Hand-over note: customer visit, crop-spraying contractor

They spray small, wet plots that a tractor can't enter. They fly all day and repair their machines in their own shed. They want a battery-powered six-rotor spraying aircraft, and we expect to sell 240 a year. It is a mid-priced product: the price counts, but a day on the ground costs them more.

**Spraying**
- 10 litres (10 kg) a fill, applied at 1.5 to 4 L/min.
- Drops of 0.1 to 0.25 mm over that range, in a band at least 3.5 m wide. The undersides of the leaves must be wetted too.
- At 1.5 L/min, left and right within 5% of each other in a 5 degree bank.

**Flying**
- Ten minutes on one charge, starting full and spraying at 1.5 L/min.
- Under 25 kg at take-off, the limit of their licence class.
- No more than 2.2 m across with the rotors turning; they start from farm tracks.
- Pilot up to 1 km away.
- Touches down at 0.5 m/s with a full tank, and stands clear of 80 mm stubble.

**Transport and filling**
- It goes into the cases they own, 700 x 700 x 800 mm inside. Batteries and loose pieces travel in a side box. Packing may need a pocket key, but no bench.
- Their filling hose ends in a 25 mm spout.

**Upkeep**
- It flies in its own chemical mist and is rinsed every evening.
- A blocked filter is cleaned in the field with the tank full, spilling no more than 50 mL.
- A broken arm is replaced without soldering.
- Helpers in gloves change batteries many times a day. A wrong connection must not be possible.

## Design

**What each rotor has to lift**

I budget 13.5 kg for the aircraft with its batteries, so 23.5 kg full. A first sum of the pieces comes nearer 14.2 kg, so I size for 24.2 kg: 24.2 x 9.81 / 6 = 39.6 N a rotor in hover. For gusts and for stopping a descent I ask 73 N of each, 1.85 times the weight.

The 2.2 m limit would allow 700 mm propellers on a 750 mm radius, which need about 14% less power than 600 mm ones. But with the arms folded down and its wired antenna mast in place, that aircraft stands 794 mm high in an 800 mm case, with no room for padding. I take 600 mm propellers with the motors 650 mm from the centre. Neighbouring tips clear by 50 mm, and the span is 1.90 m.

**Arms that lift presses shut**

Arms that come off altogether mean opening wet power connectors every day, so they fold. If they folded upward, lift would try to open them. Full thrust makes 73 N x 0.437 m = 32 N m about the pivot, and a latch 16 mm from it would carry 2 kN. Folding downward, lift presses the arm's collar against the hinge, and the latch holds only the arm's weight. A spray arm of about 1.3 kg, taken 0.42 m out, makes 5.4 N m, or 340 N at the latch; a 3 g landing makes that 1 kN.

Each hinge has two 6 mm cheeks of 6061 aluminium, 21 mm apart, with a milled sleeve turning between them on a hardened 6 mm pin. The collar's pressure acts about 13.4 mm above the pin, which gives 2.4 kN: 58 MPa of shear in the pin, at the end where it is tapped M3, and some 21 MPa at the top of the cheeks' noses. Bending governs the pin: 1.2 kN x 5.8 mm, or some 350 MPa. Its hardness and fatigue life must be settled before release. A sprung stainless bar slides over the sleeve's tail on a 6 degree wedge, which takes up the play. A screw stops it after 1 mm of take-up, so that it can't creep in and jam.

The arm is a 30 x 1 mm tube of 6061. At the clamp's mouth the bending moment is 73 x 0.382 = 28 N m, or 44 MPa on a section modulus of 639 mm³. Above the insulated cross bolts the bore leaves 11.5 mm for an 8.5 mm loom.

**Motors and batteries**

The propeller takes 1.19 N m at 3,450 rpm in full hover and about 2.25 N m at full thrust. A direct-drive outrunner of 140 rpm/V gives 0.068 N m per ampere: 1.44 N m rated at 21 A, and 2.25 N m at the controller's 33 A limit. Nothing is left above full thrust, but hover uses only 83% of the rating. I buy stators, magnet rings and 100 A controllers, and turn the base and bell around two 698 bearings.

Six shafts take 6 x 1.19 x 361 = 2.6 kW. At 88% efficiency and 44.4 V that is 66 A, or 69 A with spraying. The same power at 22.2 V would double the current in the arms' leads and plugs, so two six-cell 12 Ah packs go in series. Spraying 10 L takes 6.7 minutes at about 50 A on average, 5.6 Ah. Of the 9.6 Ah that I allow, 4 Ah remain, good for 8 minutes at the empty aircraft's 30 A.

Red and black plugs have opposite contacts and different shrouds. A pack's leads are 70 mm long and the other pack's nearer socket lies 85 mm away, so no pack in its straps can reach both ends of the series link. With separate plugs, a loose pack held over the middle could, and would blow the link's fuse. So each pack's two plugs are bonded into one laminate housing, 22 mm apart, while the link's sockets lie 44 mm apart. A slow 150 A fuse sits in that link. Full thrust draws about 205 A, which fuse and plugs may carry for seconds only; the flight controller must limit that time, and isn't set to yet.

**Ten litres between four legs**

A plain box between the legs, 210 mm square, would hold about 6 L above its sump. I let the tank swell out between them to 272 mm and notch its corners round the legs; to the spout's roof it then holds 10.0 L. It is rotation-moulded in HDPE, 3 mm thick, since 240 a year don't repay a blow mould. The filler stands behind the body, with a 31 mm bore for the 25 mm spout.

The tank sits on a cradle of 16 mm tubes and moulded corner tees, and foam pads hold it down. A bolt through each tee and leg carries it. In a 3 g landing, 12 kg on four corners is 88 N each, about 6 MPa in the nylon. The legs are 18 x 1.5 mm tubes, bent outward to a 440 mm square of feet. The lowest fitting hangs about 110 mm above the ground.

**Drops that don't depend on pressure**

With pressure nozzles, going from 1.5 to 4 L/min takes seven times the pressure, and the drop size moves with it. I use a spinning cup under each side arm instead, 603 mm from the centre. At 10,000 rpm its 60 mm lip runs at 31 m/s, and I estimate drops of 0.13 mm at 0.75 L/min. At 2 L/min, throwing the water at full speed would take 0.031 N m against 0.02 N m rated, so the cup slows and the drops grow to about 0.2 mm. Whether the motor stands that load must be read from its torque curve. A 5 kV ring over the lip charges them, to draw them to the undersides of the leaves.

A bought 5 L/min diaphragm pump feeds both sides through anti-drip valves with 1.6 mm orifices. These drop 0.46 bar at 0.75 L/min, while a 5 degree bank shifts the head by 0.01 bar: 1% of flow. A cock under the tank shuts off the strainer, and a bleed cock lets a dry pump prime against no valve.

**Keeping the mist out of the body**

The body is two 2 mm phenolic laminate plates, 44 mm apart, with laminate walls. Laminate insulates under live terminals and has about half the density of aluminium, but it flexes more, so the first frame needs a twist test. The corners stay open for the latches; behind each hinge a foam strip closes the bay round the loom. A lid on a foam ring shuts the hatch under the battery deck. The radio stubs hang below the floor, outside the packs and wiring. The spray hoses under the side arms are 8 mm, the suction hose under the tank 12 mm.

**Making and mending it**

At this volume, plates are routed, tubes sawn or bent, and hinges and motor mounts milled, with corner radii that ordinary cutters reach. Only the tees, the cups and the tank get moulds. Assembly starts from the floor plate: sockets, board and electronics, then six finished arms, walls, foam, roof and lid. Tank and cradle follow from below, and the legs push up through the tees. Pump lines, nozzles, deck, packs and propellers come last.

To change an arm, six screws free the deck and lid. The arm's leads are unplugged and its pivot pin drawn; on a spray arm the hose and the charging lead are released too, and their ties cut.

**Check against the brief**

- Tank: not shown. 10.0 L as drawn leaves nothing for spread in wall thickness and shrinkage; if the first moulding, when filled, holds less, the spout's roof must rise. Flow: the pump is rated 5 L/min; 4 L/min through both orifices is to be tested.
- Drop size, band width and leaf undersides: to be tested.
- Left and right: 1% calculated; the spread between two valves is to be tested.
- Endurance: nearly 15 minutes calculated for steady hover; to be flown.
- Take-off mass: not shown. 24.2 kg is 0.7 kg over my budget and, on a first sum, only 0.8 kg below the limit; to be weighed with all cables, and lightened if it reaches 25 kg.
- Width: met, 1.90 m of 2.2 m. Stubble: met, about 110 mm over 80 mm.
- Radio at 1 km: to be tested.
- Touchdown: I estimate that the legs spring back from about 1 m/s; to be tested.
- Case: met, 594 x 524 x 694 mm in 700 x 700 x 800 mm, with packs and propellers off and the nozzle heads pushed up. A 2.5 mm pocket key does it, without a bench. The side box must take 600 mm propellers; I have to ask its length.
- Filling spout: met, 31 mm bore for 25 mm.
- Mist and rinsing: to be tested. The motors are open, so their bearings must be sealed ones, which aren't in the model yet.
- Filter: met, 15 mL in the housing and at most 25 mL from 0.4 m of hose with a 9 mm bore: 40 mL of the 50 mL allowed.
- Arm change without soldering: met. Battery connection: met, for packs in their straps and for loose ones, whose joined plugs, 22 mm apart, can't span the link's 44 mm. Pushing and pulling both at once in gloves is to be tested.
- Price: not costed.

The weak spots are my own trades. Packing means taking out 24 propeller screws. The folded arms reach 90 mm below the feet, so the drained aircraft is folded lying on its back. A new tank means pulling the legs. There is no main switch: the pilot disarms by radio, then unplugs.

design.py (build123d, millimetres) builds the pieces and their assembly, and ends with product, the parts list, where each made piece names the folder of its shop programs. Its other words: bodies: what moves as one, the first standing still; joins: how the copies of a body hold; joints: a tree, each at 0 in the pose drawn; stops: copies that meet at the end of a range; springs: their two ends; cables: drawn only; order: each copy with the way it comes from, and how far; show: about six seconds of the product at work; carries: the load of its use; yearly: how many are made in a year; spec: the ratings, loads, sizes and flows of such a product; drives: what moves each axis; tools: tool points with their payload; balances: it walks, flies, swims or balances. Part 1 of 4:

FILE: design.py
"""Ten-litre six-rotor crop sprayer with folding arms and two spinning-disc nozzles. The nose points to +y."""
import math
from functools import cache

from build123d import *


# ---- Layout
ARM_Z = 404  # arm axes above the ground
MOTOR_R = 650
PIVOT_R = 213
STEM_R = 603
ARMS = range(6)  # counted anticlockwise from +x
ARM_STEP = 60
RED_ARMS, GREY_ARMS, SPRAY_ARMS = (1, 2), (0, 3, 4, 5), (0, 3)
CW_ARMS, CCW_ARMS = (0, 2, 4), (1, 3, 5)
BLADE_ANGLES = (99, -23, 25, 88, -30, 33)
M2_CLEAR, M3_CLEAR, M4_CLEAR = 2.2, 3.2, 4.3
M3_CORE, M4_CORE = 2.5, 3.3

# ---- Centre body
PLATE_T = 2
BODY_H = 44  # between the plates
FLOOR_Z = ARM_Z - BODY_H / 2  # top of the bottom plate
BELLY_Z = FLOOR_Z - PLATE_T
ROOF_Z = ARM_Z + BODY_H / 2  # underside of the top plate
TOP_Z = ROOF_Z + PLATE_T
PLATE_LOBE = [(199, 17), (187, 38), (177, 46)]  # half a corner, along and across its arm
PLATE_EDGE_R = 4
WALL_R, WALL_L, WALL_T = 172, 126, 1.5
TAB_X, TAB_L, TAB_ROOT_R = 36, 20, 0.8
TAB_SLOT = (23, 1.7)
LIGHT_SLOT, LIGHT_SLOT_X = (30, 9), -30
HATCH_D, DECK_D = 190, 220
LID_D, LID_T, LID_SEAL_T, LID_SEAL_SQUEEZE = 200, 1.5, 2, 0.7  # a closed lid on a foam ring shuts the hatch under the deck
DECK_LIFT, RISER_D, RISER_FOOT_D = 5, 10, 5  # the deck stands on six risers, whose shoulders hold the lid down; what runs through the strap slots drains off over it
LID_Z, DECK_Z = TOP_Z + LID_SEAL_T - LID_SEAL_SQUEEZE, TOP_Z + DECK_LIFT
DECK_SPACER_R, EDGE_SPACER_R = 103, 166
SPACER_D, SPACER_TAP = 6, 10
GROMMET_HOLE = 9
BELLY_GROMMETS = [(-150, -62), (150, -62), (32, 152)]
MAST_GROMMET = (0, 128)  # the grommets and the ends of the tab slots are filled with silicone after wiring, which is left out
# The corners stay open for the latch knobs, and drain outward. Behind each, a strip of closed-cell foam runs from wall to wall round the back of the fork,
# squeezed between the plates; a patch lies behind the rear wall's slot. Each is slit, and closes round its lead; the barometer breathes through the looms' braid.
FOAM_T, FOAM_SQUEEZE, FOAM_BEND_R, FOAM_SLIT = 3, 0.5, 3, 0.4
SPLASH_BACK_R, SPLASH_LAP, LOOM_Z = 134, 1, -6  # its wet face from the centre, and from the wall's end; the loom's height at it
SLOT_SEAL, LIGHT_LEAD_X, LIGHT_LEAD_D = (42, 21), -37, 3

# ---- Packs
PACK = (60, 190, 64)
PACK_X, PACK_EDGE_R, GUARD_T, GUARD_DROP = 34, 3, 1, 10
GRIP_PAD, PAD_CORNER = (46, 150, 1), 3
PACK_Z = DECK_Z + PLATE_T + GRIP_PAD[2]
STRAP_Y, STRAP_W, STRAP_T = 46, 25, 1.2
STRAP_SLOT = (28, 4)
STRAP_HALF = PACK[0] / 2
SOCKET_Y, RED_SOCKETS, BLACK_SOCKETS = -148, (-44, 22), (-22, 44)
SOCKET_HOLE, SOCKET_H, PLUG_H = 12.2, 16, 30
# 7 mm bullet sets of the AS150 kind: the red socket holds a pin, the black one a bush, and each contact lies back in its shroud.
# The black plug's nose is too wide for a red socket; the red plug's stops on a black socket's bush before the contacts meet.
BULLET_D, BULLET_GRIP, BULLET_BUSH_D, BULLET_RECESS, RED_SHROUD, BLACK_SHROUD, PLUG_NOSE = 7, 0.04, 9, 3, 12, 13, 13
# Each pack's two plugs are bonded into one housing, too short to span the series link. The jig that holds them also sets the sockets while their nuts are tightened.
PLUG_PITCH, PLUG_HOUSING, PLUG_SEAT = BLACK_SOCKETS[0] - RED_SOCKETS[0], (24, 12, 7), 14.1  # the housing's width, its height, and its underside above the sockets' rims
CLIP_HOLE, CLIP_HOLE_DEPTH, CLIP_HOLE_AT = 2, 0.6, (22, 7)  # four small holes round each pair of sockets, left blind against the spray

# ---- Hinge: x runs outward from the pivot, heights count from the arm's axis
PIVOT_DROP, PIVOT_D, NOSE = 8, 6, 8
CHEEK_T, FORK_GAP = 6, 21
FORK_HALF = FORK_GAP / 2 + CHEEK_T
CHEEK_BACK, CHEEK_STEP = -71, -15
CHEEK_TOP_SCREWS, CHEEK_BOTTOM_SCREWS = (-21, -43, -65), (-21, -65)
CHEEK_TAP, CHEEK_DRILL = 7.5, 9.5
CHEEK_WINDOW = [(-58, -16), (-27, -16), (-27, -8), (-17, -8), (-17, -2), (-58, -2)]
CHEEK_HOLE_R = 10  # two small holes a quarter turn apart about the pivot
LATCH_Z, LATCH_NOSE, LATCH_TRAVEL, LATCH_OVERTRAVEL = 6, -11, 12, 3
LATCH_W, LATCH_T, LATCH_L, LATCH_CHAMFER, LATCH_NOSE_CHAMFER = 16, 6, 33.4, 1.2, 0.4
LATCH_X = LATCH_NOSE - LATCH_W / 2
LATCH_SLOT_H, LATCH_SLOT_R = 6.1, 1.6
# The bar's wedge lies flat on the tail's ledge, 16 from the pivot: 4 MPa under the arm's weight. One millimetre more of travel closes the 0.1 of play in slot and pivot.
# There the latch screw's head meets the post, so that the wedge can't creep in and jam while thrust flexes the hinge; backing it out takes up 0.2 of wear.
WEDGE_SLOPE, WEDGE_L, WEDGE_W, WEDGE_TAKE_UP = 6, 10, 20.6, 1
LATCH_SCREW_L, LATCH_SCREW_TAP = 40, 9  # it guides the spring too
POST_X, POST_D, POST_END_D, POST_FLAT, POST_FLAT_W = -56, 8, 5, 3, 8
SPRING_WIRE, SPRING_D, SPRING_COILS, SPRING_FREE = 0.6, 6, 15, 34
SPRING_L = LATCH_NOSE - LATCH_W - POST_X - POST_FLAT
KNOB_D, KNOB_L, KNOB_NECK, KNOB_BORE, KNOB_FLOOR = 10, 12, 8, 6, 7
PIN_HEAD, PIN_L = (9, 1.2), 33.1
SHIM = (12, 6.2, 0.5)
TONGUE_W, TONGUE_GAP, TONGUE_TOP, TONGUE_R = 19.8, 11, 12, 7
# The tail is a quadrant on which the bar rides: open, the bar snaps over its ledge; folded, under its tooth.
# The tooth's two ears are 6 deep at the root and bear 50 N m, or 100 N across the folded arm's end.
TAIL_R, TAIL_BACK, TAIL_CREST, TAIL_ROOT_R, LEDGE_ROOT = 25.4, -23, -3, 3.2, -6.5
TOOTH_X, TOOTH_Z = -(PIVOT_DROP + LATCH_Z + LATCH_T / 2 + 0.2), 0.5 - BODY_H / 2
LEDGE = [(x, LATCH_Z - LATCH_T / 2 + (x - LATCH_NOSE + WEDGE_L) * math.tan(math.radians(WEDGE_SLOPE))) for x in (LEDGE_ROOT, TAIL_BACK)]
TONGUE_BELLY = -PIVOT_DROP - TONGUE_R
COLLAR_D, COLLAR_L = 37, 4
SLEEVE_MOUTH, SLEEVE_FLOOR, SLEEVE_BOLT = 55, 13, 30
SLEEVE_WAY, SLEEVE_WAY_R, WAY_Z = (10.5, 19), 4.1, 3.5  # the arm's loom goes in and out with its XT60 plug on
SLEEVE_SLOT, SLEEVE_SLOT_X, SLEEVE_SLOT_Z = (21, 3.4), 27, 10
# For the case the packs and propellers come off, and both nozzle heads are pushed up their stems; folded, they face each other 9 apart.
# The arms are longer than the legs, so the drained aircraft is folded lying on its back in the case's foam, and travels so.
FOLD = 90

# ---- Arm tube and the clamp that both of its ends sit in
TUBE_D, TUBE_WALL = 30, 1
CLAMP_BORE, CLAMP_D, LEAD_IN = 30.1, 34, 0.5
LUG_L, LUG_W, LUG_OUT, LUG_ROOT_R = 20, 12, 24.5, 3.2
LUG_SCREWS, LUG_SCREW_OUT = (5, 15), 20.8
SLIT_W, SLIT_L = 2.5, 30
SPOT_D, SPOT_DEPTH = 8, 0.5
BOLT_SEAT = CLAMP_D / 2 - SPOT_DEPTH
# A glass-epoxy sleeve is bonded through both walls of the tube at each cross bolt, and ends under the clamp's bore; a braided sleeve covers the leads that pass over it.
BOLT_SLEEVE, BOLT_SLEEVE_SEAT, LOOM_D = (5, 3.2, 29.5), 5.1, 8.5

# ---- Motor mount: x runs outward from the motor's axis
MOUNT_MOUTH, MOUNT_NECK, MOUNT_SHOULDER, MOUNT_END = -125, -74, -50, 49
MOUNT_FLOOR, MOUNT_BOLT = -79, -90
MOUNT_HALF, MOUNT_NECK_HALF, MOUNT_CORNER = 29, 18, 11
MOUNT_TOP, MOUNT_BOTTOM, MOUNT_ROOF = 18, -17.5, 3.5
MOUNT_ROOM = [(-70, 9), (-40, 27), (30, 27), (47, 10)]
MOUNT_ROOM_R = 6.5
MOUNT_WAY, MOUNT_CENTRE_HOLE, PHASE_HOLE = 18, 14, 9
VENTS, VENT_PITCH, VENT_FIRST, VENT_SIZE, VENT_DEPTH = 14, 5.5, -37, (22, 2.5), 8
DRAIN_W, DRAIN_H = 20, 5
COVER_T, STEM_COVER_T = 1.5, 3
COVER_SCREWS = [(x, s * y) for x, y in ((-57, 20.5), (40, 22)) for s in (1, -1)]
ESC, ESC_X, ESC_PAD_T = (68, 34, 15), 2, 0.5
PHASE_PLUG, PHASE_PLUG_X, PHASE_PITCH = (5, 22), 4, 4.8  # three bullet pairs on the controller; each passes the phase hole
TUBE_START, TUBE_END = PIVOT_R + SLEEVE_FLOOR, MOTOR_R + MOUNT_FLOOR
TUBE_L = TUBE_END - TUBE_START
TUBE_HOLES = (SLEEVE_BOLT - SLEEVE_FLOOR, TUBE_L - (MOUNT_FLOOR - MOUNT_BOLT))

# ---- Rotor motor: heights count from the top of the mount
BASE_D, BASE_T, BASE_HUB_D, BASE_HUB_H, BASE_STEP_D, BASE_H = 66, 3.5, 40, 7, 28, 28
BASE_PCD, BASE_VENT_R, BASE_VENT_D, BASE_VENTS = 32, 26, 9, 6
BEARING_BORE, BEARING_D, BEARING_W, BEARING_RACE, BEARING_BALL = 8, 19, 6, 11.5, 2.5  # 698
LOW_BEARING_Z, BASE_WAIST = 4, 17
BEARING_SEAT, JOURNAL = BEARING_D - 0.01, BEARING_BORE - 0.01  # K7 and g6: the shaft slips through both bearings
WAVE_WASHER, WAVE_FREE, WAVE_FITTED, WAVE_BITE = (11.4, 8.1, 0.2), 1.2, 0.7, 0.2  # it lifts the shaft as the thrust does, and takes up the stack's -0.1 to +0.35
STATOR_D, STATOR_BORE, STATOR_H, STATOR_Z, SLOTS, POLES = 62, 24, 18, 8, 24, 28
STATOR_SEAT = STATOR_BORE - 0.04
CAN_D, YOKE_BORE, CAN_Z, BELL_Z = 69, 66, 5, 28
BELL_TOP, BELL_RIM, BELL_CROWN_D, BELL_CEILING, BELL_ROOM_D, BELL_SPIGOT = 35, 31, 57, 32, 63, 2
BELL_BOSS_D, BELL_BOSS_TOP = 31, 39
BELL_VENTS, BELL_VENT_R, BELL_VENT_W, BELL_VENT_ARC = 12, 29.2, 4, 16
SHAFT_SEAT, SHAFT_PRESS, SHAFT_HEAD, SHAFT_TAP = 12, 0.03, (16, 2), 11
SHAFT_END = LOW_BEARING_Z
ADAPTER_H, ADAPTER_BORE, PROP_PILOT, PROP_PILOT_H, PROP_PCD = 15, 6, 10, 4, 21
ADAPTER_SINK = (6, 5)  # two sunk screws keep the adapter on the bell when the propeller is off
PROP_Z = BELL_BOSS_TOP + ADAPTER_H
PROP_HUB_W, PROP_HUB_H, PROP_PLATE = 30, 12, (29, 2)
# radius, chord, pitch angle, thickness, lead of the mid-chord
BLADE = [(15, 24, 0, 10.5, 0), (27, 28, 10, 10, 0), (48, 39, 21, 8, 0), (75, 53, 22, 6.5, -1), (110, 54, 17, 5.5, -1), (160, 46, 12, 4.2, 0),
         (210, 37, 9, 3.2, 0), (255, 28, 8, 2.4, 0), (285, 20, 7, 1.8, -1), (300, 9, 6, 1.2, -4)]
FAN_BLADE = [(6, 8, 0, 3, 0), (11, 9.5, 10, 2.2, 0), (19, 12, 15, 1.6, 0), (30, 10, 11, 1.3, 0), (40, 7, 9, 1.1, 0), (45, 4, 8, 0.9, -1)]

# ---- Legs and cradle
LEG_XY, LEG_D, LEG_WALL = 118, 18, 1.5  # the controller lands at 0.5 m/s, half of what the legs spring back from with a full tank
LEG_R = LEG_XY * math.sqrt(2)
LEG_ANGLES = (45, 135, 225, 315)
SOCKET_D, SOCKET_L, SOCKET_ROOF, SOCKET_BORE, SOCKET_WAY, SOCKET_PCD = 22, 28, 7, 18.1, 6, 13
SOCKET_COLLAR_D, SOCKET_COLLAR_L, SOCKET_BOLT = 25, 8, 22
LEG_TOP = BELLY_Z - SOCKET_ROOF
LEG_BEND, LEG_BEND_R, LEG_UPRIGHT, LEG_SHIN = 56, 80, 226, 127
LEG_HOLE = SOCKET_BOLT - SOCKET_ROOF
FOOT_D, FOOT_BORE, FOOT_GRIP, FOOT_SOLE = 21, 17.5, 18, 5.2
CRADLE_Z, CRADLE_D, CRADLE_WALL = 217, 16, 1
TEE_D, TEE_H, TEE_BORE, TEE_CORE_DRAFT = 24, 32, 18.05, 0.6
TEE_BOLT_DROP, TEE_BOLT_SEAT = 12, 11.85  # a bolt through tee and leg sets the cradle's height and carries the tank: 6 MPa in a landing of 3 g
TEE_ARM_D, TEE_ARM_BORE, TEE_ARM_L, TEE_ARM_FLOOR, TEE_BOLT = 21, 16.2, 36, 11.5, 27
TEE_FLAT, TEE_FLAT_FROM, WASHER = 10.1, 22, (7, 3.2, 0.5)
TEE_EAR_OUT, TEE_EAR_W, TEE_EAR_H, TEE_SLIT, TEE_PINCH, TEE_DRAFT = 21, 9, 10, 2, 16, 1
CRADLE_L = 2 * (LEG_XY - TEE_ARM_FLOOR)
LEG_TEE_HOLE = LEG_TOP - CRADLE_Z + TEE_BOLT_DROP

# ---- Tank: heights count from its flat underside
TANK_Z = CRADLE_Z + TEE_ARM_D / 2
TANK_H = BELLY_Z - 4 - TANK_Z
TANK_HALF, PANEL_HALF, PANEL_TOP_HALF, PANEL_SHOULDER = 136, 105, 70, 110
TANK_WALL, TANK_EDGE_R, NOTCH_R = 3, 9, 7
SEAM_Z, SEAM_R, SEAM_H = 80, 1, 0.4  # a fine ridge across the front panel
SUMP_HALF, SUMP_FOOT_HALF, SUMP_H = 104, 40, 58
SUMP_NECK_D, SUMP_NECK_PITCH, SUMP_NECK_L = 28, 2, 16  # M28 x 2
FILLER_Y, SPOUT_W, SPOUT_TOP, SPOUT_CHIN, SPOUT_ROOT = -209, 56, 138, 112, 80  # the tank fills to the spout's roof: 10.0 L, under 0.6 L of air
FILLER_D, FILLER_PITCH, FILLER_TOP = 40, 3, 156  # M40 x 3
FILLER_HOLE, SUMP_HOLE, NECK_SPIGOT_WALL = 35, 25, 2
FILLER_FLANGE, SUMP_FLANGE = (42, 2.5), (36, 1.5)  # the threaded necks are spin-welded to the tank
CAP_D, CAP_H, CAP_ROOF, CAP_VENT, CAP_THREAD = 46, 19, 3, 1.5, 11
CAP_FLUTES, CAP_FLUTE_D, CAP_FLUTE_DEPTH, CAP_FLUTE_L = 14, 6, 1, 14
SEAL_T, SEAL_SQUEEZE = 2, 0.4
SUMP_CAP_D, SUMP_CAP_BORE_L, SUMP_CAP_FLOOR, SUMP_CAP_THREAD = 39, 14, 10, 10
SUMP_FLUTES, SUMP_FLUTE_L = 12, 19  # it is opened by hand to rinse the empty tank
G14_D, G14_PITCH = 13.157, 1.337  # G1/4 pipe thread
SUMP_MOUTH_Z = TANK_Z - SUMP_H - SUMP_NECK_L
SUMP_SEAT_Z = SUMP_MOUTH_Z - SEAL_T + SEAL_SQUEEZE
CAP_SEAT_Z = TANK_Z + FILLER_TOP + SEAL_T - SEAL_SQUEEZE
TANK_PAD, TANK_PAD_X = (24, 70, 6), 55

# ---- Suction line: a quarter-turn angle cock under the sump cap, then an angle strainer on its outlet; heights count from the cap's underside
# With the cock shut, the bowl comes off with no hose on it and 15 mL behind it. The tank is drained by leading the suction hose from the pump into a can.
COCK_Z, COCK_TURN = SUMP_SEAT_Z - SUMP_CAP_FLOOR, 90
COCK_D, COCK_H, COCK_DROP, COCK_OUT, COCK_PLUG_D, COCK_BORE = 22, 25, 16, 22, 14, 8
LEVER_L, LEVER_W, LEVER_T, LEVER_LUG_D = 22, 6, 5, 3
FILTER_D, FILTER_ROOM, FILTER_L, FILTER_FLOOR, FILTER_PORT, FILTER_OUT = 30, 24, 32, 8, 16, 34
BOWL_THREAD, BOWL_PITCH, BOWL_GRIP, BOWL_END = 26, 1.5, 8, 3  # M26 x 1.5
STRAINER_D, STRAINER_H, STRAINER_RIM, STRAINER_T = 18, 36, 21, 1.5  # its rim lies in the filter's head, and the bowl holds it there

# ---- Pump
PUMP_AT = (-8, -132, 174)  # on its shaft, where the motor meets the head
PUMP_FEET_X, PUMP_FEET_Y, PUMP_FOOT_Z, PUMP_PORT_X, PUMP_PORT_Y = (-60, -16), 33, 18, 36, 36
PUMP_LUG_Y, PUMP_LUG_D, PUMP_VENTS = 29, 9, (-20, -28, -36, -44)
SADDLE_T, SADDLE_R, SADDLE_FOOT, SADDLE_PLAY, SADDLE_END = 8, 10.2, 7, 0.3, 6
SADDLE_SHIFT = PUMP_AT[1] + LEG_XY
Y_AT = (LEG_XY + LEG_D / 2 + 7.5, -LEG_XY, 282)
# A three-way cock plugs into the Y's inlet, 90 under the full level. A quarter turn opens the pump's outlet to a short hose, so the dry pump blows its air out
# against no valve; once it runs wet, it drives the rest through the nozzles.
BLEED_DROP, BLEED_PORT_L, BLEED_STEM, BLEED_D, BLEED_PLUG_D, BLEED_BORE, BLEED_HOSE_D = 10, 26, 14, 17, 11, 5, 6
BLEED_AT = (*Y_AT[:2], Y_AT[2] - BLEED_DROP)

# ---- Nozzle: heights count from the housing's shoulder
STEM_TOP = MOUNT_BOTTOM - STEM_COVER_T - SOCKET_ROOF
STEM_L, STEM_WALL, STEM_PIN = 115, 1, 9
# The head's spigot telescopes in the stem, and a thumb screw in a slot clamps it at either end. In flight the screw lies on the slot's lower end, so a loose head can't drop.
HEAD_TRAVEL, HEAD_GUIDE, HEAD_PLAY, HEAD_UNLOCK = 40, 20, 0.3, 360  # one turn frees it
NOZZLE_Z, HEAD_LOCK_Z = STEM_TOP - STEM_L - HEAD_TRAVEL, HEAD_TRAVEL + STEM_PIN
STEM_SLOT = (STEM_PIN + (M3_CLEAR - 3) / 2, STEM_PIN + HEAD_TRAVEL + 1)  # the centres of its ends, from the stem's foot
HOUSING_D, HOUSING_NECK_D, HOUSING_CONE, HOUSING_H, HOUSING_BORE, HOUSING_ROOM = 52, 20, 15, 42, 28.1, 27  # the motor slips in with thermal paste, and the housing cools it
HOUSING_SPIGOT_D, HOUSING_SPIGOT_L, HOUSING_WAY = LEG_D - 2 * STEM_WALL - HEAD_PLAY, HEAD_TRAVEL + HEAD_GUIDE, 7
HOUSING_GROOVES, HOUSING_GROOVE = (-28, -35), (2, 1)
NOZZLE_RING_R, NOZZLE_SCREWS = 20.5, (0, 120, 240)
RIM_D, RIM_T, RIM_PILOT_H, RIM_HOLE = 56, 4, 2, 12
RIM_GROOVE_D, RIM_GROOVE_W, RIM_GROOVE_TOP = 49, 1.5, -1  # grips the insulated charging electrode
DISC_MOTOR, DISC_MOTOR_SCREW, DISC_HUB_D, DISC_SCREW, DISC_PILOT = (28, 23), 9.5, 11, 3.6, 3
CUP_GAP, CUP_H, CUP_D, CUP_FOOT_D, CUP_FLOOR, CUP_LIP = 1, 21, 60, 26, 3, 1.5
CUP_MOUTH_R, CUP_FLOOR_R = 29, 12  # the grooves end 1 outside the rim and the electrode's lead, so the rising spray leaves in free air
CUP_GROOVES, CUP_GROOVE_D, CUP_GROOVE_DEPTH = 24, 2.5, 0.4
CUP_Z = -HOUSING_H - RIM_T - CUP_GAP
FAN_HUB = (11, 4)
FEED_D, FEED_WALL, FEED_TOP, FEED_DROP, FEED_BEND, FEED_BEND_R, FEED_TIP = 4, 0.5, 6, 53, 50, 8, 8
FEED_LOCK_Z = -21
BOND_SCREW_L = 10  # opposite the feed screw, a set screw in a bare thread bears on the disc motor's case and closes the charging circuit
DISC_PLUG_Z, DISC_PLUG_L, DISC_SOCKET = HOUSING_SPIGOT_L - 4, 12, (9, 20)  # the plug is potted in the spigot; the socket follows the head out of the stem on the slack of its lead
HV_PLUG, HV_PLUG_Z, HV_PLUG_ANGLE = (6, 12, 22), HEAD_TRAVEL + 42, 40  # the electrode's plug and socket beside the stem, over its slot
# An anti-drip valve on each feed tube shuts under 0.3 bar, and its orifice drops 0.46 bar at 0.75 L/min (3.3 bar at 2 L/min):
# a bank of 5 degrees, 0.01 bar, shifts the split by 1%. The valves also keep the tank, whose head is 0.02 bar, from siphoning.
VALVE_GRIP, VALVE_L, VALVE_ORIFICE = 11, 22, 1.6
HOSE_D, HOSE_OFF, HOSE_ANGLE, TIE_STATIONS = 8, 21.5, 40, (273, 519)

# ---- Mast and camera
MAST_Y, MAST_D, MAST_L = 150, 4, 150
MAST_FOOT_D, MAST_FOOT_W, MAST_FOOT_T, MAST_POST_D, MAST_TIP_D, MAST_POST_H, MAST_FOOT_H = 32, 15, 3, 13, 8, 22, 34
MAST_FLAT, MAST_FLAT_L = 1.5, 6  # the thumb screw bears on a flat of the rod, so the compass always faces the nose
MAST_BOLT_X, MAST_SEAT_Z, MAST_LOCK_Z = 11.5, 10, 16
THUMB_D, THUMB_T, THUMB_NECK, THUMB_L = 12, 4, (6, 3), 8
SEAT_D, SEAT_T, SEAT_H, SEAT_NECK_D, SEAT_GRIP = 30, 2, 12, 8, 8
SEAT_TOP = TOP_Z + MAST_SEAT_Z + MAST_L + SEAT_H - SEAT_GRIP
CAMERA, CAMERA_Y, CAMERA_DROP = (32, 16, 32), 152, 26
BRACKET_T, BRACKET_W, BRACKET_R, BRACKET_BOLT_X = 1.5, 12, 1.5, 9

# ---- Electronics bay
BOARD_FLAT, BOARD_T, BOARD_LIFT, TRAY_LIFT = 68, 2, 6, 13
BOARD_TONGUE = (26, 80.5)  # half its width, and its end: it carries the main terminals toward the tail
TRAY_HOLES, TERMINAL_POSTS = [(x, y) for x in (38, -38) for y in (22, -22)], [(x, -70) for x in (21, -21)]  # two more posts bear the push on the main terminals
BOARD_HOLES = TRAY_HOLES + TERMINAL_POSTS
BOARD_Z = FLOOR_Z + BOARD_LIFT
BOARD_TOP = BOARD_Z + BOARD_T
TRAY, TRAY_Z = (88, 64, 1.5), BOARD_TOP + TRAY_LIFT
TERMINAL_X, TERMINAL_Y, TERMINAL_PITCH, TERMINALS, TERMINAL_H = 8.5, -47, 13.2, 3, 6  # three M5 screw terminals of 85 A to a pole, under the hatch
MAIN_PADS = [[(s * TERMINAL_X, TERMINAL_Y - TERMINAL_PITCH * i) for i in range(TERMINALS)] for s in (-1, 1)]  # plus, minus
PIN_HOLE = 2.7
XT60_R, XT60_PITCH, XT30_PITCH, PUMP_OUTLET = BOARD_FLAT - 15.4, 7.2, 5, 210
OUTLET_R = 62  # small outlets, in the board's corners
TAPE_T = 1
CONTROLLER, RECEIVER, DATA_LINK, SPRAY_DRIVER, CHARGER = (40, 58, 14), (26, 46, 13), (34, 52, 14), (40, 62, 22), (28, 54, 20)
BAY_R = 132
FUSE, FUSE_Y, FUSE_STUD_X, FUSE_SCREW_X = (46, 18, 12), -90.5, 15, 8  # a straight key reaches its terminals through the hatch
RECEIVER_STUBS, LINK_STUB = [(s * 152, 50) for s in (1, -1)], (-32, 161)
RECEIVER_STUB_L, LINK_STUB_L, STUB_D, STUB_FOOT = 45, 85, 4, (10, 3)
STUB_STUD_D, STUB_STUD_L, STUB_HOLE, COAX_D = 6, 11, 6.4, 1.8  # M6

LOW = (Align.CENTER, Align.CENTER, Align.MIN)
HIGH = (Align.CENTER, Align.CENTER, Align.MAX)
UP, DOWN = (0, 0, 1), (0, 0, -1)


def polar(r, angle):
    return (r * math.cos(math.radians(angle)), r * math.sin(math.radians(angle)))


def swung(point, angle):
    """A point turned about the z axis."""
    c, s = polar(1, angle)
    return (point[0] * c - point[1] * s, point[0] * s + point[1] * c, *point[2:])


def ring_of(r, count, first=0):
    return [polar(r, first + 360 * i / count) for i in range(count)]


def both_sides(half):
    """An outline from its half at +y."""
    return [(x, -y) for x, y in half] + half[::-1]


def facing(at, way):
    return Location(Plane(origin=at, z_dir=way))


def turned(profile):
    """The solid of a (radius, height) profile about z."""
    with BuildPart() as part:
        with BuildSketch(Plane.XZ) as section:
            Polygon(*profile, align=None)
        revolve(section.sketch, Axis.Z)
    return part.part


def rod(d, at, way, length):
    """A cylinder from a point along a direction: the room of a hole, or a boss."""
    return Solid.make_cylinder(d / 2, length, Plane(origin=at, z_dir=way))


def tube(d, bore, length):
    with BuildPart() as part:
        Cylinder(d / 2, length, align=LOW)
        Cylinder(bore / 2, length, align=LOW, mode=Mode.SUBTRACT)
    return part.part


def block(size, corner=0):
    with BuildPart() as part:
        Box(*size, align=LOW)
        if corner:
            fillet(part.edges().filter_by(Axis.Z), corner)
    return part.part


def corners_at(sketch, points):
    return [v for v in sketch.vertices() if any(math.dist((v.X, v.Y), p) < 0.01 for p in points)]


FORK_Y = (FORK_GAP + CHEEK_T) / 2
TOP_FORK_HOLES = [swung((PIVOT_R + x, s * FORK_Y), ARM_STEP * k) for k in ARMS for x in CHEEK_TOP_SCREWS for s in (1, -1)]
BOTTOM_FORK_HOLES = [swung((PIVOT_R + x, s * FORK_Y), ARM_STEP * k) for k in ARMS for x in CHEEK_BOTTOM_SCREWS for s in (1, -1)]
DECK_HOLES, EDGE_HOLES = ring_of(DECK_SPACER_R, 6, 30), ring_of(EDGE_SPACER_R, 6, 30)
SOCKET_HOLES = ring_of(SOCKET_PCD / 2, 3, 60)
LEG_HOLES = [swung((LEG_R + x, y), a) for a in LEG_ANGLES for x, y in SOCKET_HOLES]
MAST_HOLES = [(s * MAST_BOLT_X, MAST_Y) for s in (1, -1)]
BRACKET_HOLES = [(s * BRACKET_BOLT_X, CAMERA_Y) for s in (1, -1)]
POWER_HOLES = [(x, SOCKET_Y) for x in RED_SOCKETS + BLACK_SOCKETS]
CLIP_HOLES = [((red + black) / 2 + x, SOCKET_Y + y) for red, black in zip(RED_SOCKETS, BLACK_SOCKETS) for s in (1, -1) for x, y in ((s * CLIP_HOLE_AT[0], 0), (0, s * CLIP_HOLE_AT[1]))]
FUSE_HOLES = [(s * FUSE_SCREW_X, FUSE_Y) for s in (1, -1)]
STUB_HOLES = [*RECEIVER_STUBS, LINK_STUB]
BASE_HOLES, PROP_HOLES, ADAPTER_HOLES = ring_of(BASE_PCD / 2, 4, 45), ring_of(PROP_PCD / 2, 4, 45), ring_of(PROP_PCD / 2, 2, 90)
STEM_X = STEM_R - MOTOR_R
STEM_HOLES = [(STEM_X + x, y) for x, y in SOCKET_HOLES]
WALL_ANGLES = (30, 90, 150, 210, 330, 270)  # the rear wall is the last


# ======== Centre body
@cache
def plate_outline():
    with BuildSketch() as outline:
        Polygon(*[swung(p, ARM_STEP * k) for k in ARMS for p in both_sides(PLATE_LOBE[::-1])], align=None)
        fillet(outline.vertices(), PLATE_EDGE_R)
    return outline.sketch


@cache
def tab_slots():
    with BuildSketch() as slots:
        with PolarLocations(WALL_R + WALL_T / 2, 6, 30):
            with Locations((0, TAB_X), (0, -TAB_X)):
                SlotOverall(*TAB_SLOT, rotation=90)
    return slots.sketch


TOP_PLATE_HOLES = {M3_CLEAR: TOP_FORK_HOLES + DECK_HOLES + EDGE_HOLES + MAST_HOLES, GROMMET_HOLE: [MAST_GROMMET], SOCKET_HOLE: POWER_HOLES}
BOTTOM_PLATE_HOLES = {M3_CLEAR: BOTTOM_FORK_HOLES + DECK_HOLES + EDGE_HOLES + LEG_HOLES + BOARD_HOLES + BRACKET_HOLES + FUSE_HOLES, GROMMET_HOLE: BELLY_GROMMETS,
                      STUB_HOLE: STUB_HOLES}


def centre_plate(holes):
    outline, slots = plate_outline(), tab_slots()
    with BuildPart() as part:
        extrude(outline, PLATE_T, dir=UP)
        extrude(slots, PLATE_T, dir=UP, mode=Mode.SUBTRACT)
        for d, places in holes.items():
            with Locations(*places):
                Hole(d / 2)
    return part.part


def make_top_plate():
    plate = centre_plate({**TOP_PLATE_HOLES, HATCH_D: [(0, 0)]})
    with BuildPart() as part:
        add(plate)
        with Locations(*[(x, y, PLATE_T) for x, y in CLIP_HOLES]):
            Hole(CLIP_HOLE / 2, CLIP_HOLE_DEPTH)
    return part.part


def make_bottom_plate():
    return centre_plate(BOTTOM_PLATE_HOLES)


@cache
def strap_slots():
    with BuildSketch() as slots:
        with GridLocations(2 * PACK_X, 2 * STRAP_Y, 2, 2):
            with Locations((STRAP_HALF, 0), (-STRAP_HALF, 0)):
                RectangleRounded(STRAP_SLOT[1], STRAP_SLOT[0], 1.4)
    return slots.sketch


def make_deck():
    slots = strap_slots()
    with BuildPart() as part:
        Cylinder(DECK_D / 2, PLATE_T, align=LOW)
        extrude(slots, PLATE_T, dir=UP, mode=Mode.SUBTRACT)
        with Locations(*DECK_HOLES):
            Hole(M3_CLEAR / 2)
    return part.part


def make_hatch_lid():
    with BuildPart() as part:
        Cylinder(LID_D / 2, LID_T, align=LOW)
    return part.part


def make_hatch_seal():
    return tube(LID_D, HATCH_D, LID_SEAL_T)


RISER_SHOULDER = LID_Z + LID_T - TOP_Z
RISER_OUTSIDE = [(RISER_FOOT_D / 2, 0), (RISER_FOOT_D / 2, RISER_SHOULDER), (RISER_D / 2, RISER_SHOULDER), (RISER_D / 2, DECK_LIFT)]


def make_deck_riser():
    return turned([(M3_CLEAR / 2, 0), *RISER_OUTSIDE, (M3_CLEAR / 2, DECK_LIFT)])


@cache
def wall_outline():
    with BuildSketch() as outline:
        Rectangle(WALL_L, BODY_H)
        with Locations((TAB_X, 0), (-TAB_X, 0)):
            Rectangle(TAB_L, BODY_H + 2 * PLATE_T)
        fillet([v for v in outline.vertices() if abs(v.X) < WALL_L / 2 - 1 and abs(v.Y) < BODY_H / 2 + 1], TAB_ROOT_R)
    return outline.sketch


@cache
def light_slot():
    with BuildSketch() as slot:
        with Locations((LIGHT_SLOT_X, 0)):
            RectangleRounded(*LIGHT_SLOT, 1.5)
    return slot.sketch


def make_side_wall():
    outline = wall_outline()
    with BuildPart() as part:
        extrude(outline, WALL_T, dir=UP)
    return part.part


def make_rear_wall():
    outline, slot = wall_outline(), light_slot()
    with BuildPart() as part:
        extrude(outline, WALL_T, dir=UP)
        extrude(slot, WALL_T, dir=UP, mode=Mode.SUBTRACT)
    return part.part


@cache
def slot_seal_outline():
    with BuildSketch() as outline:
        RectangleRounded(*SLOT_SEAL, PAD_CORNER)
        with Locations((LIGHT_LEAD_X - LIGHT_SLOT_X, 0)):
            Circle(LIGHT_LEAD_D / 2, mode=Mode.SUBTRACT)
            Rectangle(FOAM_SLIT, SLOT_SEAL[1], align=(Align.CENTER, Align.MAX), mode=Mode.SUBTRACT)
    return outline.sketch


def make_slot_seal():
    outline = slot_seal_outline()
    with BuildPart() as part:
        extrude(outline, FOAM_T, dir=UP)
    return part.part


SPLASH_H, SPLASH_FLARE = BODY_H + 2 * FOAM_SQUEEZE, ARM_STEP / 2  # its wings meet the walls square
SPLASH_TIP = swung((WALL_R + FOAM_SQUEEZE, SPLASH_LAP + FOAM_T / 2 - WALL_L / 2), SPLASH_FLARE)
SPLASH_SIDE = FORK_HALF + FOAM_T / 2
SPLASH_KNEE = (SPLASH_TIP[0] - (SPLASH_TIP[1] - SPLASH_SIDE) / math.tan(math.radians(SPLASH_FLARE)), SPLASH_SIDE)
SPLASH_LINE = [(SPLASH_BACK_R - FOAM_T / 2, SPLASH_SIDE), SPLASH_KNEE, SPLASH_TIP]  # half of the strip's middle line, from the body's centre


def make_splash_guard():
    with BuildPart() as part:
        with BuildLine() as middle:
            FilletPolyline(*both_sides(SPLASH_LINE[::-1]), radius=FOAM_BEND_R + FOAM_T / 2)
        with BuildSketch(Plane(origin=middle.wire() @ 0, x_dir=UP, z_dir=middle.wire() % 0)) as section:
            Rectangle(SPLASH_H, FOAM_T)
        sweep(section.sketch, middle.wire())
        with BuildSketch(Plane.YZ.offset(SPLASH_BACK_R)):
            with Locations((0, LOOM_Z)):
                Circle(LOOM_D / 2)
                Rectangle(FOAM_SLIT, SPLASH_H, align=(Align.CENTER, Align.MAX))
        extrude(amount=-FOAM_T, mode=Mode.SUBTRACT)
    return part.part


def make_spacer():
    with BuildPart() as part:
        Cylinder(SPACER_D / 2, BODY_H, align=LOW)
        add([rod(3, (0, 0, 0), UP, SPACER_TAP), rod(3, (0, 0, BODY_H), DOWN, SPACER_TAP)], mode=Mode.SUBTRACT)
        add([rod(M3_CORE, (0, 0, 0), UP, SPACER_TAP + 2), rod(M3_CORE, (0, 0, BODY_H), DOWN, SPACER_TAP + 2)], mode=Mode.SUBTRACT)
    return part.part


@cache
def tray_outline():
    with BuildSketch() as outline:
        RectangleRounded(*TRAY[:2], 6)
    return outline.sketch


def make_controller_tray():
    outline = tray_outline()
    with BuildPart() as part:
        extrude(outline, TRAY[2], dir=UP)
        with Locations(*TRAY_HOLES):
            Hole(M3_CLEAR / 2)
    return part.part


BOARD_HEXAGON = ring_of(BOARD_FLAT / math.cos(math.radians(30)), 6, -30)[:5]  # without its rear corner
TONGUE_ROOT = (BOARD_FLAT - BOARD_TONGUE[0] / 2) / math.cos(math.radians(30))
BOARD_CORNERS = BOARD_HEXAGON + [(s * BOARD_TONGUE[0], -y) for s, y in ((-1, TONGUE_ROOT), (-1, BOARD_TONGUE[1]), (1, BOARD_TONGUE[1]), (1, TONGUE_ROOT))]
POWER_PINS = [swung((XT60_R, s * XT60_PITCH / 2), ARM_STEP * k) for k in ARMS for s in (1, -1)] + [polar(OUTLET_R + s * XT30_PITCH / 2, PUMP_OUTLET) for s in (1, -1)]


def make_power_board():
    with BuildPart() as part:
        with BuildSketch():
            Polygon(*BOARD_CORNERS, align=None)
            with Locations(*BOARD_HOLES):
                Circle(M3_CLEAR / 2, mode=Mode.SUBTRACT)
            with Locations(*POWER_PINS):
                Circle(PIN_HOLE / 2, mode=Mode.SUBTRACT)
        extrude(amount=BOARD_T)
    return part.part


def make_grip_pad():
    return block(GRIP_PAD, PAD_CORNER)


def make_tank_pad():
    return block(TANK_PAD, PAD_CORNER)


# ======== Hinge
@cache
def cheek_outline():
    half, belly = BODY_H / 2, -PIVOT_DROP - NOSE
    with BuildSketch() as outline:
        Polygon((CHEEK_BACK, -half), (CHEEK_STEP, -half), (CHEEK_STEP, belly), (NOSE, belly), (NOSE, 15), (-2, 15), (-5, 13), (CHEEK_STEP, 13),
                (CHEEK_STEP, half), (CHEEK_BACK, half), align=None)
        fillet(corners_at(outline, [(NOSE, belly)]), NOSE)
        fillet(corners_at(outline, [(CHEEK_STEP, 13)]), 6)
        fillet(corners_at(outline, [(CHEEK_STEP, belly), (-5, 13)]), 3.2)
        fillet(corners_at(outline, [(NOSE, 15)]), 2)
    return outline.sketch


@cache
def cheek_window():
    with BuildSketch() as window:
        Polygon(*CHEEK_WINDOW, align=None)
        fillet(window.vertices(), 2.6)
    return window.sketch


@cache
def latch_slot():
    with BuildSketch() as slot:
        with Locations((LATCH_X + (LATCH_OVERTRAVEL - LATCH_TRAVEL) / 2, LATCH_Z)):
            RectangleRounded(LATCH_W + LATCH_TRAVEL + LATCH_OVERTRAVEL, LATCH_SLOT_H, LATCH_SLOT_R)
    return slot.sketch


CHEEK_HOLES = [(-CHEEK_HOLE_R, -PIVOT_DROP), (0, CHEEK_HOLE_R - PIVOT_DROP)]
CHEEK_TAPS = [((x, s * BODY_H / 2, CHEEK_T / 2), (0, -s, 0)) for s, row in ((1, CHEEK_TOP_SCREWS), (-1, CHEEK_BOTTOM_SCREWS)) for x in row]


def make_hinge_cheek():
    outline, window, slot = cheek_outline(), cheek_window(), latch_slot()
    with BuildPart() as part:
        extrude(outline, CHEEK_T, dir=UP)
        extrude(window, CHEEK_T, dir=UP, mode=Mode.SUBTRACT)
        extrude(slot, CHEEK_T, dir=UP, mode=Mode.SUBTRACT)
        with Locations((0, -PIVOT_DROP)):
            Hole(PIVOT_D / 2)
        with Locations((POST_X, LATCH_Z)):
            Hole(POST_END_D / 2)
        with Locations(*CHEEK_HOLES):
            Hole(M3_CLEAR / 2)
        add([rod(3, at, way, CHEEK_TAP) for at, way in CHEEK_TAPS], mode=Mode.SUBTRACT)
        add([rod(M3_CORE, at, way, CHEEK_DRILL) for at, way in CHEEK_TAPS], mode=Mode.SUBTRACT)
    return part.part


@cache
def clamp_section():
    """The tube clamp seen from its mouth, the lug toward -y."""
    with BuildSketch() as section:
        Circle(CLAMP_D / 2)
        Rectangle(LUG_W, LUG_OUT, align=(Align.CENTER, Align.MAX))
        fillet([v for v in section.vertices() if abs(abs(v.X) - LUG_W / 2) < 0.01 and v.Y > 1 - LUG_OUT], LUG_ROOT_R)
    return section.sketch


def tube_clamp(length):
    """The clamp's outside: its mouth at z = 0, running to -z."""
    section = clamp_section()
    with BuildPart() as part:
        Cylinder(CLAMP_D / 2, length, align=HIGH)
        extrude(section, LUG_L, dir=DOWN)
    return part.part


def clamp_room(depth):
    """What is cut out of the clamp: bore, lead-in, slit and pinch screw holes."""
    r = CLAMP_BORE / 2
    bore = turned([(0, 0), (r + LEAD_IN, 0), (r, -LEAD_IN), (r, -depth), (0, -depth)])
    with BuildPart() as part:
        with BuildSketch(Plane.XZ):
            SlotOverall(2 * SLIT_L, SLIT_W, rotation=90)
        extrude(amount=LUG_OUT + 1)
        add(bore)
        add([rod(M3_CLEAR, (0, -LUG_SCREW_OUT, -z), (1, 0, 0), LUG_W) for z in LUG_SCREWS])
        add([rod(3, (0, -LUG_SCREW_OUT, -z), (-1, 0, 0), LUG_W) for z in LUG_SCREWS])
    return part.part


def bolt_room(x):
    """A cross bolt's hole through a clamp along y, with its two spot faces."""
    return [rod(M3_CLEAR, (x, -CLAMP_D, 0), (0, 1, 0), 2 * CLAMP_D)] + [rod(SPOT_D, (x, s * BOLT_SEAT, 0), (0, s, 0), 2) for s in (1, -1)]


SLEEVE_CLAMP = Plane(origin=(SLEEVE_MOUTH, 0, 0), x_dir=(0, 1, 0), z_dir=(1, 0, 0)).location  # lug below
MOUNT_CLAMP = Plane(origin=(MOUNT_MOUTH, 0, 0), x_dir=(0, 0, 1), z_dir=(-1, 0, 0)).location  # lug at the side


@cache
def tongue_outline():
    tooth_heel = (-math.sqrt(TAIL_R ** 2 - (TOOTH_Z + PIVOT_DROP) ** 2), TOOTH_Z)
    with BuildSketch() as outline:
        with BuildLine():
            Polyline(tooth_heel, (TOOTH_X, TOOTH_Z), (TOOTH_X, TONGUE_BELLY), (NOSE, TONGUE_BELLY), (NOSE, TONGUE_TOP), (TAIL_CREST, TONGUE_TOP), *LEDGE)
            ThreePointArc(LEDGE[-1], (-TAIL_R, -PIVOT_DROP), tooth_heel)
        make_face()
        fillet(corners_at(outline, [LEDGE[0], (TOOTH_X, TONGUE_BELLY)]), TAIL_ROOT_R)
    return outline.sketch


@cache
def sleeve_slots():
    with BuildSketch() as slots:
        with Locations((SLEEVE_SLOT_X, SLEEVE_SLOT_Z), (SLEEVE_SLOT_X, -SLEEVE_SLOT_Z)):
            SlotOverall(*SLEEVE_SLOT)
    return slots.sketch


@cache
def sleeve_way():
    with BuildSketch() as opening:
        with Locations((0, WAY_Z)):
            RectangleRounded(*SLEEVE_WAY, SLEEVE_WAY_R)
    return opening.sketch


def make_hinge_sleeve():
    clamp, room = tube_clamp(SLEEVE_MOUTH - NOSE), clamp_room(SLEEVE_MOUTH - SLEEVE_FLOOR)
    tongue, slots, opening = tongue_outline(), sleeve_slots(), sleeve_way()
    with BuildPart() as part:
        extrude(Plane.XZ * tongue, TONGUE_W / 2, both=True)
        Box(60, TONGUE_GAP, 60, mode=Mode.SUBTRACT)
        add(SLEEVE_CLAMP * clamp)
        add(rod(COLLAR_D, (NOSE, 0, 0), (1, 0, 0), COLLAR_L))
        add(SLEEVE_CLAMP * room, mode=Mode.SUBTRACT)
        extrude(Plane.YZ.offset(NOSE) * opening, SLEEVE_FLOOR - NOSE, dir=(1, 0, 0), mode=Mode.SUBTRACT)
        extrude(Plane.XZ * slots, CLAMP_D, both=True, mode=Mode.SUBTRACT)
        add(bolt_room(SLEEVE_BOLT), mode=Mode.SUBTRACT)
        add(rod(PIVOT_D, (0, -TONGUE_W, -PIVOT_DROP), (0, 1, 0), 2 * TONGUE_W), mode=Mode.SUBTRACT)
    return part.part


PIN_D = PIVOT_D - 0.04
PIN_PROFILE = [(PIN_D / 2 - 0.4, PIN_L), (PIN_D / 2, PIN_L - 0.4), (PIN_D / 2, 0), (PIN_HEAD[0] / 2, 0), (PIN_HEAD[0] / 2, -PIN_HEAD[1])]


def blind_thread(d, core, at, way, depth):
    return [rod(d, at, way, depth), rod(core, at, way, depth + 2)]


def make_pivot_pin():
    blank = turned([(0, PIN_L), *PIN_PROFILE, (0, -PIN_HEAD[1])])
    with BuildPart() as part:
        add(blank)
        add(blind_thread(3, M3_CORE, (0, 0, PIN_L), DOWN, 8), mode=Mode.SUBTRACT)
    return part.part


LATCH_TAPS = [((0, s * LATCH_L / 2, 0), (0, -s, 0)) for s in (1, -1)]


WEDGE_HEEL = (LATCH_W / 2 - WEDGE_L, 0, -LATCH_T / 2)


def make_latch_bar():
    with BuildPart() as part:
        Box(LATCH_W, LATCH_L, LATCH_T)
        chamfer(part.edges().filter_by(Axis.Y).group_by(Axis.X)[0], LATCH_CHAMFER)
        chamfer(part.edges().filter_by(Axis.Y).group_by(Axis.X)[-1], LATCH_NOSE_CHAMFER)
        with Locations(Pos(*WEDGE_HEEL) * Rot(Y=-WEDGE_SLOPE)):
            Box(LATCH_W, WEDGE_W, LATCH_T, align=(Align.MIN, Align.CENTER, Align.MAX), mode=Mode.SUBTRACT)
        for at, way in LATCH_TAPS:
            add(blind_thread(3, M3_CORE, at, way, 7), mode=Mode.SUBTRACT)
        add(blind_thread(3, M3_CORE, (-LATCH_W / 2, 0, 0), (1, 0, 0), LATCH_SCREW_TAP), mode=Mode.SUBTRACT)
    return part.part


KNOB_GROOVE = (3, 6)  # the finger groove, from the knob's foot


def make_latch_knob():
    r, neck, (a, b) = KNOB_D / 2, KNOB_NECK / 2, KNOB_GROOVE
    return turned([(M3_CLEAR / 2, 0), (r, 0), (r, a), (neck, a), (neck, b), (r, b), (r, KNOB_L - 0.6), (r - 0.6, KNOB_L), (KNOB_BORE / 2, KNOB_L),
                   (KNOB_BORE / 2, KNOB_FLOOR), (M3_CLEAR / 2, KNOB_FLOOR)])


POST_HALF, POST_END_L, POST_JOURNAL = FORK_GAP / 2 - 0.05, 5, POST_END_D - 0.04


def make_spring_post():
    with BuildPart() as part:
        Cylinder(POST_JOURNAL / 2, 2 * (POST_HALF + POST_END_L))
        chamfer(part.edges().filter_by(GeomType.CIRCLE), 0.4)
        Cylinder(POST_D / 2, 2 * POST_HALF)
        with Locations((POST_FLAT + POST_D / 2, 0, 0)):
            Box(POST_D, POST_D, POST_FLAT_W, mode=Mode.SUBTRACT)
        add(rod(M3_CLEAR, (-POST_D, 0, 0), (1, 0, 0), 2 * POST_D), mode=Mode.SUBTRACT)
    return part.part


def make_latch_spring():
    return tube(SPRING_D, SPRING_D - 2 * SPRING_WIRE, SPRING_L)


def pinned_tube(d, wall, length, holes, size=M3_CLEAR):
    """A tube along z with cross holes along x."""
    blank = tube(d, d - 2 * wall, length)
    with BuildPart() as part:
        add(blank)
        add([rod(size, (-d, 0, z), (1, 0, 0), 2 * d) for z in holes], mode=Mode.SUBTRACT)
    return part.part


def make_arm_tube():
    return pinned_tube(TUBE_D, TUBE_WALL, TUBE_L, TUBE_HOLES, BOLT_SLEEVE_SEAT)

# ======== Motor mount
@cache
def mount_outline():
    half = [(MOUNT_NECK, MOUNT_NECK_HALF), (MOUNT_SHOULDER, MOUNT_HALF), (MOUNT_END - MOUNT_CORNER, MOUNT_HALF), (MOUNT_END, MOUNT_HALF - MOUNT_CORNER)]
    with BuildSketch() as outline:
        Polygon(*both_sides(half), align=None)
        fillet([v for v in outline.vertices() if v.X > MOUNT_NECK + 1], 4)
    return outline.sketch


@cache
def mount_room():
    with BuildSketch() as room:
        Polygon(*both_sides(MOUNT_ROOM), align=None)
        fillet(room.vertices(), MOUNT_ROOM_R)
    return room.sketch


VENT_XS = [VENT_FIRST + VENT_PITCH * i for i in range(VENTS)]
MOUNT_TOP_HOLES = {M4_CLEAR: BASE_HOLES, MOUNT_CENTRE_HOLE: [(0, 0)], PHASE_HOLE: [(-BASE_VENT_R, 0)]}
COVER_TAP = 8


def make_motor_mount():
    clamp, bore = tube_clamp(MOUNT_NECK - MOUNT_MOUTH), clamp_room(MOUNT_FLOOR - MOUNT_MOUTH)
    outline, room, height = mount_outline(), mount_room(), MOUNT_TOP - MOUNT_BOTTOM
    with BuildPart() as part:
        extrude(Pos(Z=MOUNT_BOTTOM) * outline, height, dir=UP)
        extrude(Pos(Z=MOUNT_BOTTOM) * room, height - MOUNT_ROOF, dir=UP, mode=Mode.SUBTRACT)
        add(MOUNT_CLAMP * clamp)
        add(MOUNT_CLAMP * bore, mode=Mode.SUBTRACT)
        add(rod(MOUNT_WAY, (MOUNT_FLOOR, 0, WAY_Z), (1, 0, 0), 16), mode=Mode.SUBTRACT)
        add(bolt_room(MOUNT_BOLT), mode=Mode.SUBTRACT)
        with BuildSketch(Plane.XZ.offset(MOUNT_HALF), Plane.XZ.offset(VENT_DEPTH - MOUNT_HALF)):
            with Locations(*[(x, 0) for x in VENT_XS]):
                SlotOverall(*VENT_SIZE, rotation=90)
        extrude(amount=-VENT_DEPTH, mode=Mode.SUBTRACT)
        with Locations((MOUNT_END, 0, MOUNT_BOTTOM)):
            Box(10, DRAIN_W, 2 * DRAIN_H, mode=Mode.SUBTRACT)
        add([rod(d, (x, y, MOUNT_TOP), DOWN, MOUNT_ROOF) for d, places in MOUNT_TOP_HOLES.items() for x, y in places], mode=Mode.SUBTRACT)
        for x, y in COVER_SCREWS:
            add(blind_thread(3, M3_CORE, (x, y, MOUNT_BOTTOM), UP, COVER_TAP), mode=Mode.SUBTRACT)
    return part.part


COVER_HOLES = {M3_CLEAR: COVER_SCREWS}
STEM_COVER_HOLES = {M3_CLEAR: COVER_SCREWS + STEM_HOLES, SOCKET_WAY: [(STEM_X, 0)]}


def cover(holes, thickness):
    outline = mount_outline()
    with BuildPart() as part:
        extrude(outline, thickness, dir=UP)
        for d, places in holes.items():
            with Locations(*places):
                Hole(d / 2)
    return part.part


def make_mount_cover():
    return cover(COVER_HOLES, COVER_T)


def make_stem_cover():
    return cover(STEM_COVER_HOLES, STEM_COVER_T)


# ======== Rotor motor
BASE_OUTSIDE = [(STATOR_SEAT / 2 - 0.5, BASE_H), (STATOR_SEAT / 2, BASE_H - 0.5), (STATOR_SEAT / 2, STATOR_Z), (BASE_STEP_D / 2, STATOR_Z), (BASE_STEP_D / 2, BASE_HUB_H),
                (BASE_HUB_D / 2, BASE_HUB_H), (BASE_HUB_D / 2, BASE_T), (BASE_D / 2, BASE_T), (BASE_D / 2, 0)]
BASE_LOW_SEAT = [(BEARING_SEAT / 2 + LEAD_IN, 0), (BEARING_SEAT / 2, LEAD_IN), (BEARING_SEAT / 2, LOW_BEARING_Z + BEARING_W), (BASE_WAIST / 2, LOW_BEARING_Z + BEARING_W)]
BASE_TOP_SEAT = [(BEARING_SEAT / 2 + LEAD_IN, BASE_H), (BEARING_SEAT / 2, BASE_H - LEAD_IN), (BEARING_SEAT / 2, BASE_H - BEARING_W), (BASE_WAIST / 2, BASE_H - BEARING_W)]
BASE_VENT_HOLES = ring_of(BASE_VENT_R, BASE_VENTS)


def make_motor_base():
    blank = turned(BASE_OUTSIDE + BASE_LOW_SEAT + BASE_TOP_SEAT[::-1])
    with BuildPart() as part:
        add(blank)
        with Locations(*BASE_HOLES):
            Hole(4 / 2)
        with Locations(*BASE_VENT_HOLES):
            Hole(BASE_VENT_D / 2)
    return part.part


BELL_SPIGOT_D = YOKE_BORE - 0.06
BELL_OUTSIDE = [(BELL_BOSS_D / 2, BELL_BOSS_TOP), (BELL_BOSS_D / 2, BELL_TOP), (BELL_CROWN_D / 2, BELL_TOP), (CAN_D / 2, BELL_RIM), (CAN_D / 2, BELL_Z)]
BELL_SKIRT = [(BELL_SPIGOT_D / 2, BELL_Z - BELL_SPIGOT), (BELL_SPIGOT_D / 2, BELL_Z), (CAN_D / 2, BELL_Z)]
BELL_INSIDE = [(BELL_ROOM_D / 2, BELL_Z - BELL_SPIGOT), (BELL_ROOM_D / 2, BELL_CEILING), (SHAFT_SEAT / 2, BELL_CEILING)]
BELL_LEAD_IN = [(SHAFT_SEAT / 2 + 0.7, BELL_BOSS_TOP), (SHAFT_SEAT / 2, BELL_BOSS_TOP - 0.7)]


def make_motor_bell():
    blank = turned(BELL_LEAD_IN[::-1] + BELL_OUTSIDE + BELL_SKIRT[1::-1] + BELL_INSIDE)
    with BuildPart() as part:
        add(blank)
        with BuildSketch(Plane.XY.offset(BELL_Z)):
            with PolarLocations(0, BELL_VENTS):
                SlotArc(Edge.make_circle(BELL_VENT_R, start_angle=-BELL_VENT_ARC / 2, end_angle=BELL_VENT_ARC / 2), BELL_VENT_W)
        extrude(amount=BELL_TOP - BELL_Z, dir=UP, mode=Mode.SUBTRACT)
        add([rod(3, (x, y, BELL_BOSS_TOP), DOWN, BELL_BOSS_TOP - BELL_CEILING) for x, y in PROP_HOLES + ADAPTER_HOLES], mode=Mode.SUBTRACT)
    return part.part


SHAFT_TOP, SHAFT_SHOULDER, SHAFT_SEAT_R = BELL_BOSS_TOP + SHAFT_HEAD[1], BASE_H + WAVE_FITTED, (SHAFT_SEAT + SHAFT_PRESS) / 2
SHAFT_PROFILE = [(JOURNAL / 2 - 0.4, SHAFT_END), (JOURNAL / 2, SHAFT_END + 0.4), (JOURNAL / 2, SHAFT_SHOULDER), (SHAFT_SEAT_R - 0.3, SHAFT_SHOULDER), (SHAFT_SEAT_R, SHAFT_SHOULDER + 1),
                 (SHAFT_SEAT_R, BELL_BOSS_TOP - LEAD_IN), (SHAFT_SEAT_R + LEAD_IN, BELL_BOSS_TOP), (SHAFT_HEAD[0] / 2 - 0.03, BELL_BOSS_TOP), (SHAFT_HEAD[0] / 2 - 0.03, SHAFT_TOP)]


def make_motor_shaft():
    blank = turned([(0, SHAFT_END), *SHAFT_PROFILE, (0, SHAFT_TOP)])
    with BuildPart() as part:
        add(blank)
        add(blind_thread(4, M4_CORE, (0, 0, SHAFT_END), UP, SHAFT_TAP - 2), mode=Mode.SUBTRACT)
    return part.part


def make_wave_washer():
    """Its troughs lie on z = 0; its crests press into the shaft's shoulder."""
    d, bore, t = WAVE_WASHER
    rise, span = (WAVE_FITTED + WAVE_BITE - t) / 2, (d + bore) / 2
    wave = [(span * i / 8, t / 2 + rise * (1 + math.cos(math.pi * i / 4))) for i in range(-6, 7)]
    ring = tube(d, bore, WAVE_FREE + t)
    with BuildPart() as part:
        with BuildSketch(Plane.XZ) as strip:
            with BuildLine():
                upper, lower = (Spline(*[(x, z + s * t / 2) for x, z in wave]) for s in (1, -1))
                Line(upper @ 0, lower @ 0)
                Line(upper @ 1, lower @ 1)
            make_face()
        extrude(strip.sketch, d, both=True)
        add(Pos(Z=-t) * ring, mode=Mode.INTERSECT)
    return part.part


def bearing_ring(d, bore, ball, mode):
    """The balls are drawn as one ring, which stands still with the outer race."""
    blank = tube(d, bore, BEARING_W)
    with BuildPart() as part:
        add(blank)
        with Locations((0, 0, BEARING_W / 2)):
            Torus((BEARING_D + BEARING_BORE) / 4, ball / 2, mode=mode)
    return part.part


PILOT_R, ADAPTER_RECESS = PROP_PILOT / 2 - 0.03, SHAFT_HEAD[1] + 0.5
ADAPTER_OUTSIDE = [(PILOT_R - 0.5, ADAPTER_H + PROP_PILOT_H), (PILOT_R, ADAPTER_H + PROP_PILOT_H - 0.5), (PILOT_R, ADAPTER_H), (BELL_BOSS_D / 2 - 0.5, ADAPTER_H),
                   (BELL_BOSS_D / 2, ADAPTER_H - 0.5), (BELL_BOSS_D / 2, 0)]
ADAPTER_INSIDE = [(SHAFT_HEAD[0] / 2 + 0.4, 0), (SHAFT_HEAD[0] / 2, 0.4), (SHAFT_HEAD[0] / 2, ADAPTER_RECESS), (ADAPTER_BORE / 2, ADAPTER_RECESS)]


def make_prop_adapter():
    blank = turned(ADAPTER_OUTSIDE + ADAPTER_INSIDE + [(ADAPTER_BORE / 2, ADAPTER_H + PROP_PILOT_H)])
    with BuildPart() as part:
        add(blank)
        with Locations(*PROP_HOLES, *ADAPTER_HOLES):
            Hole(M3_CLEAR / 2)
        add([rod(ADAPTER_SINK[0], (x, y, ADAPTER_H), DOWN, ADAPTER_SINK[1]) for x, y in ADAPTER_HOLES], mode=Mode.SUBTRACT)
    return part.part


PROP_PLATE_HOLES = {M3_CLEAR: PROP_HOLES, 6: [(0, 0)]}
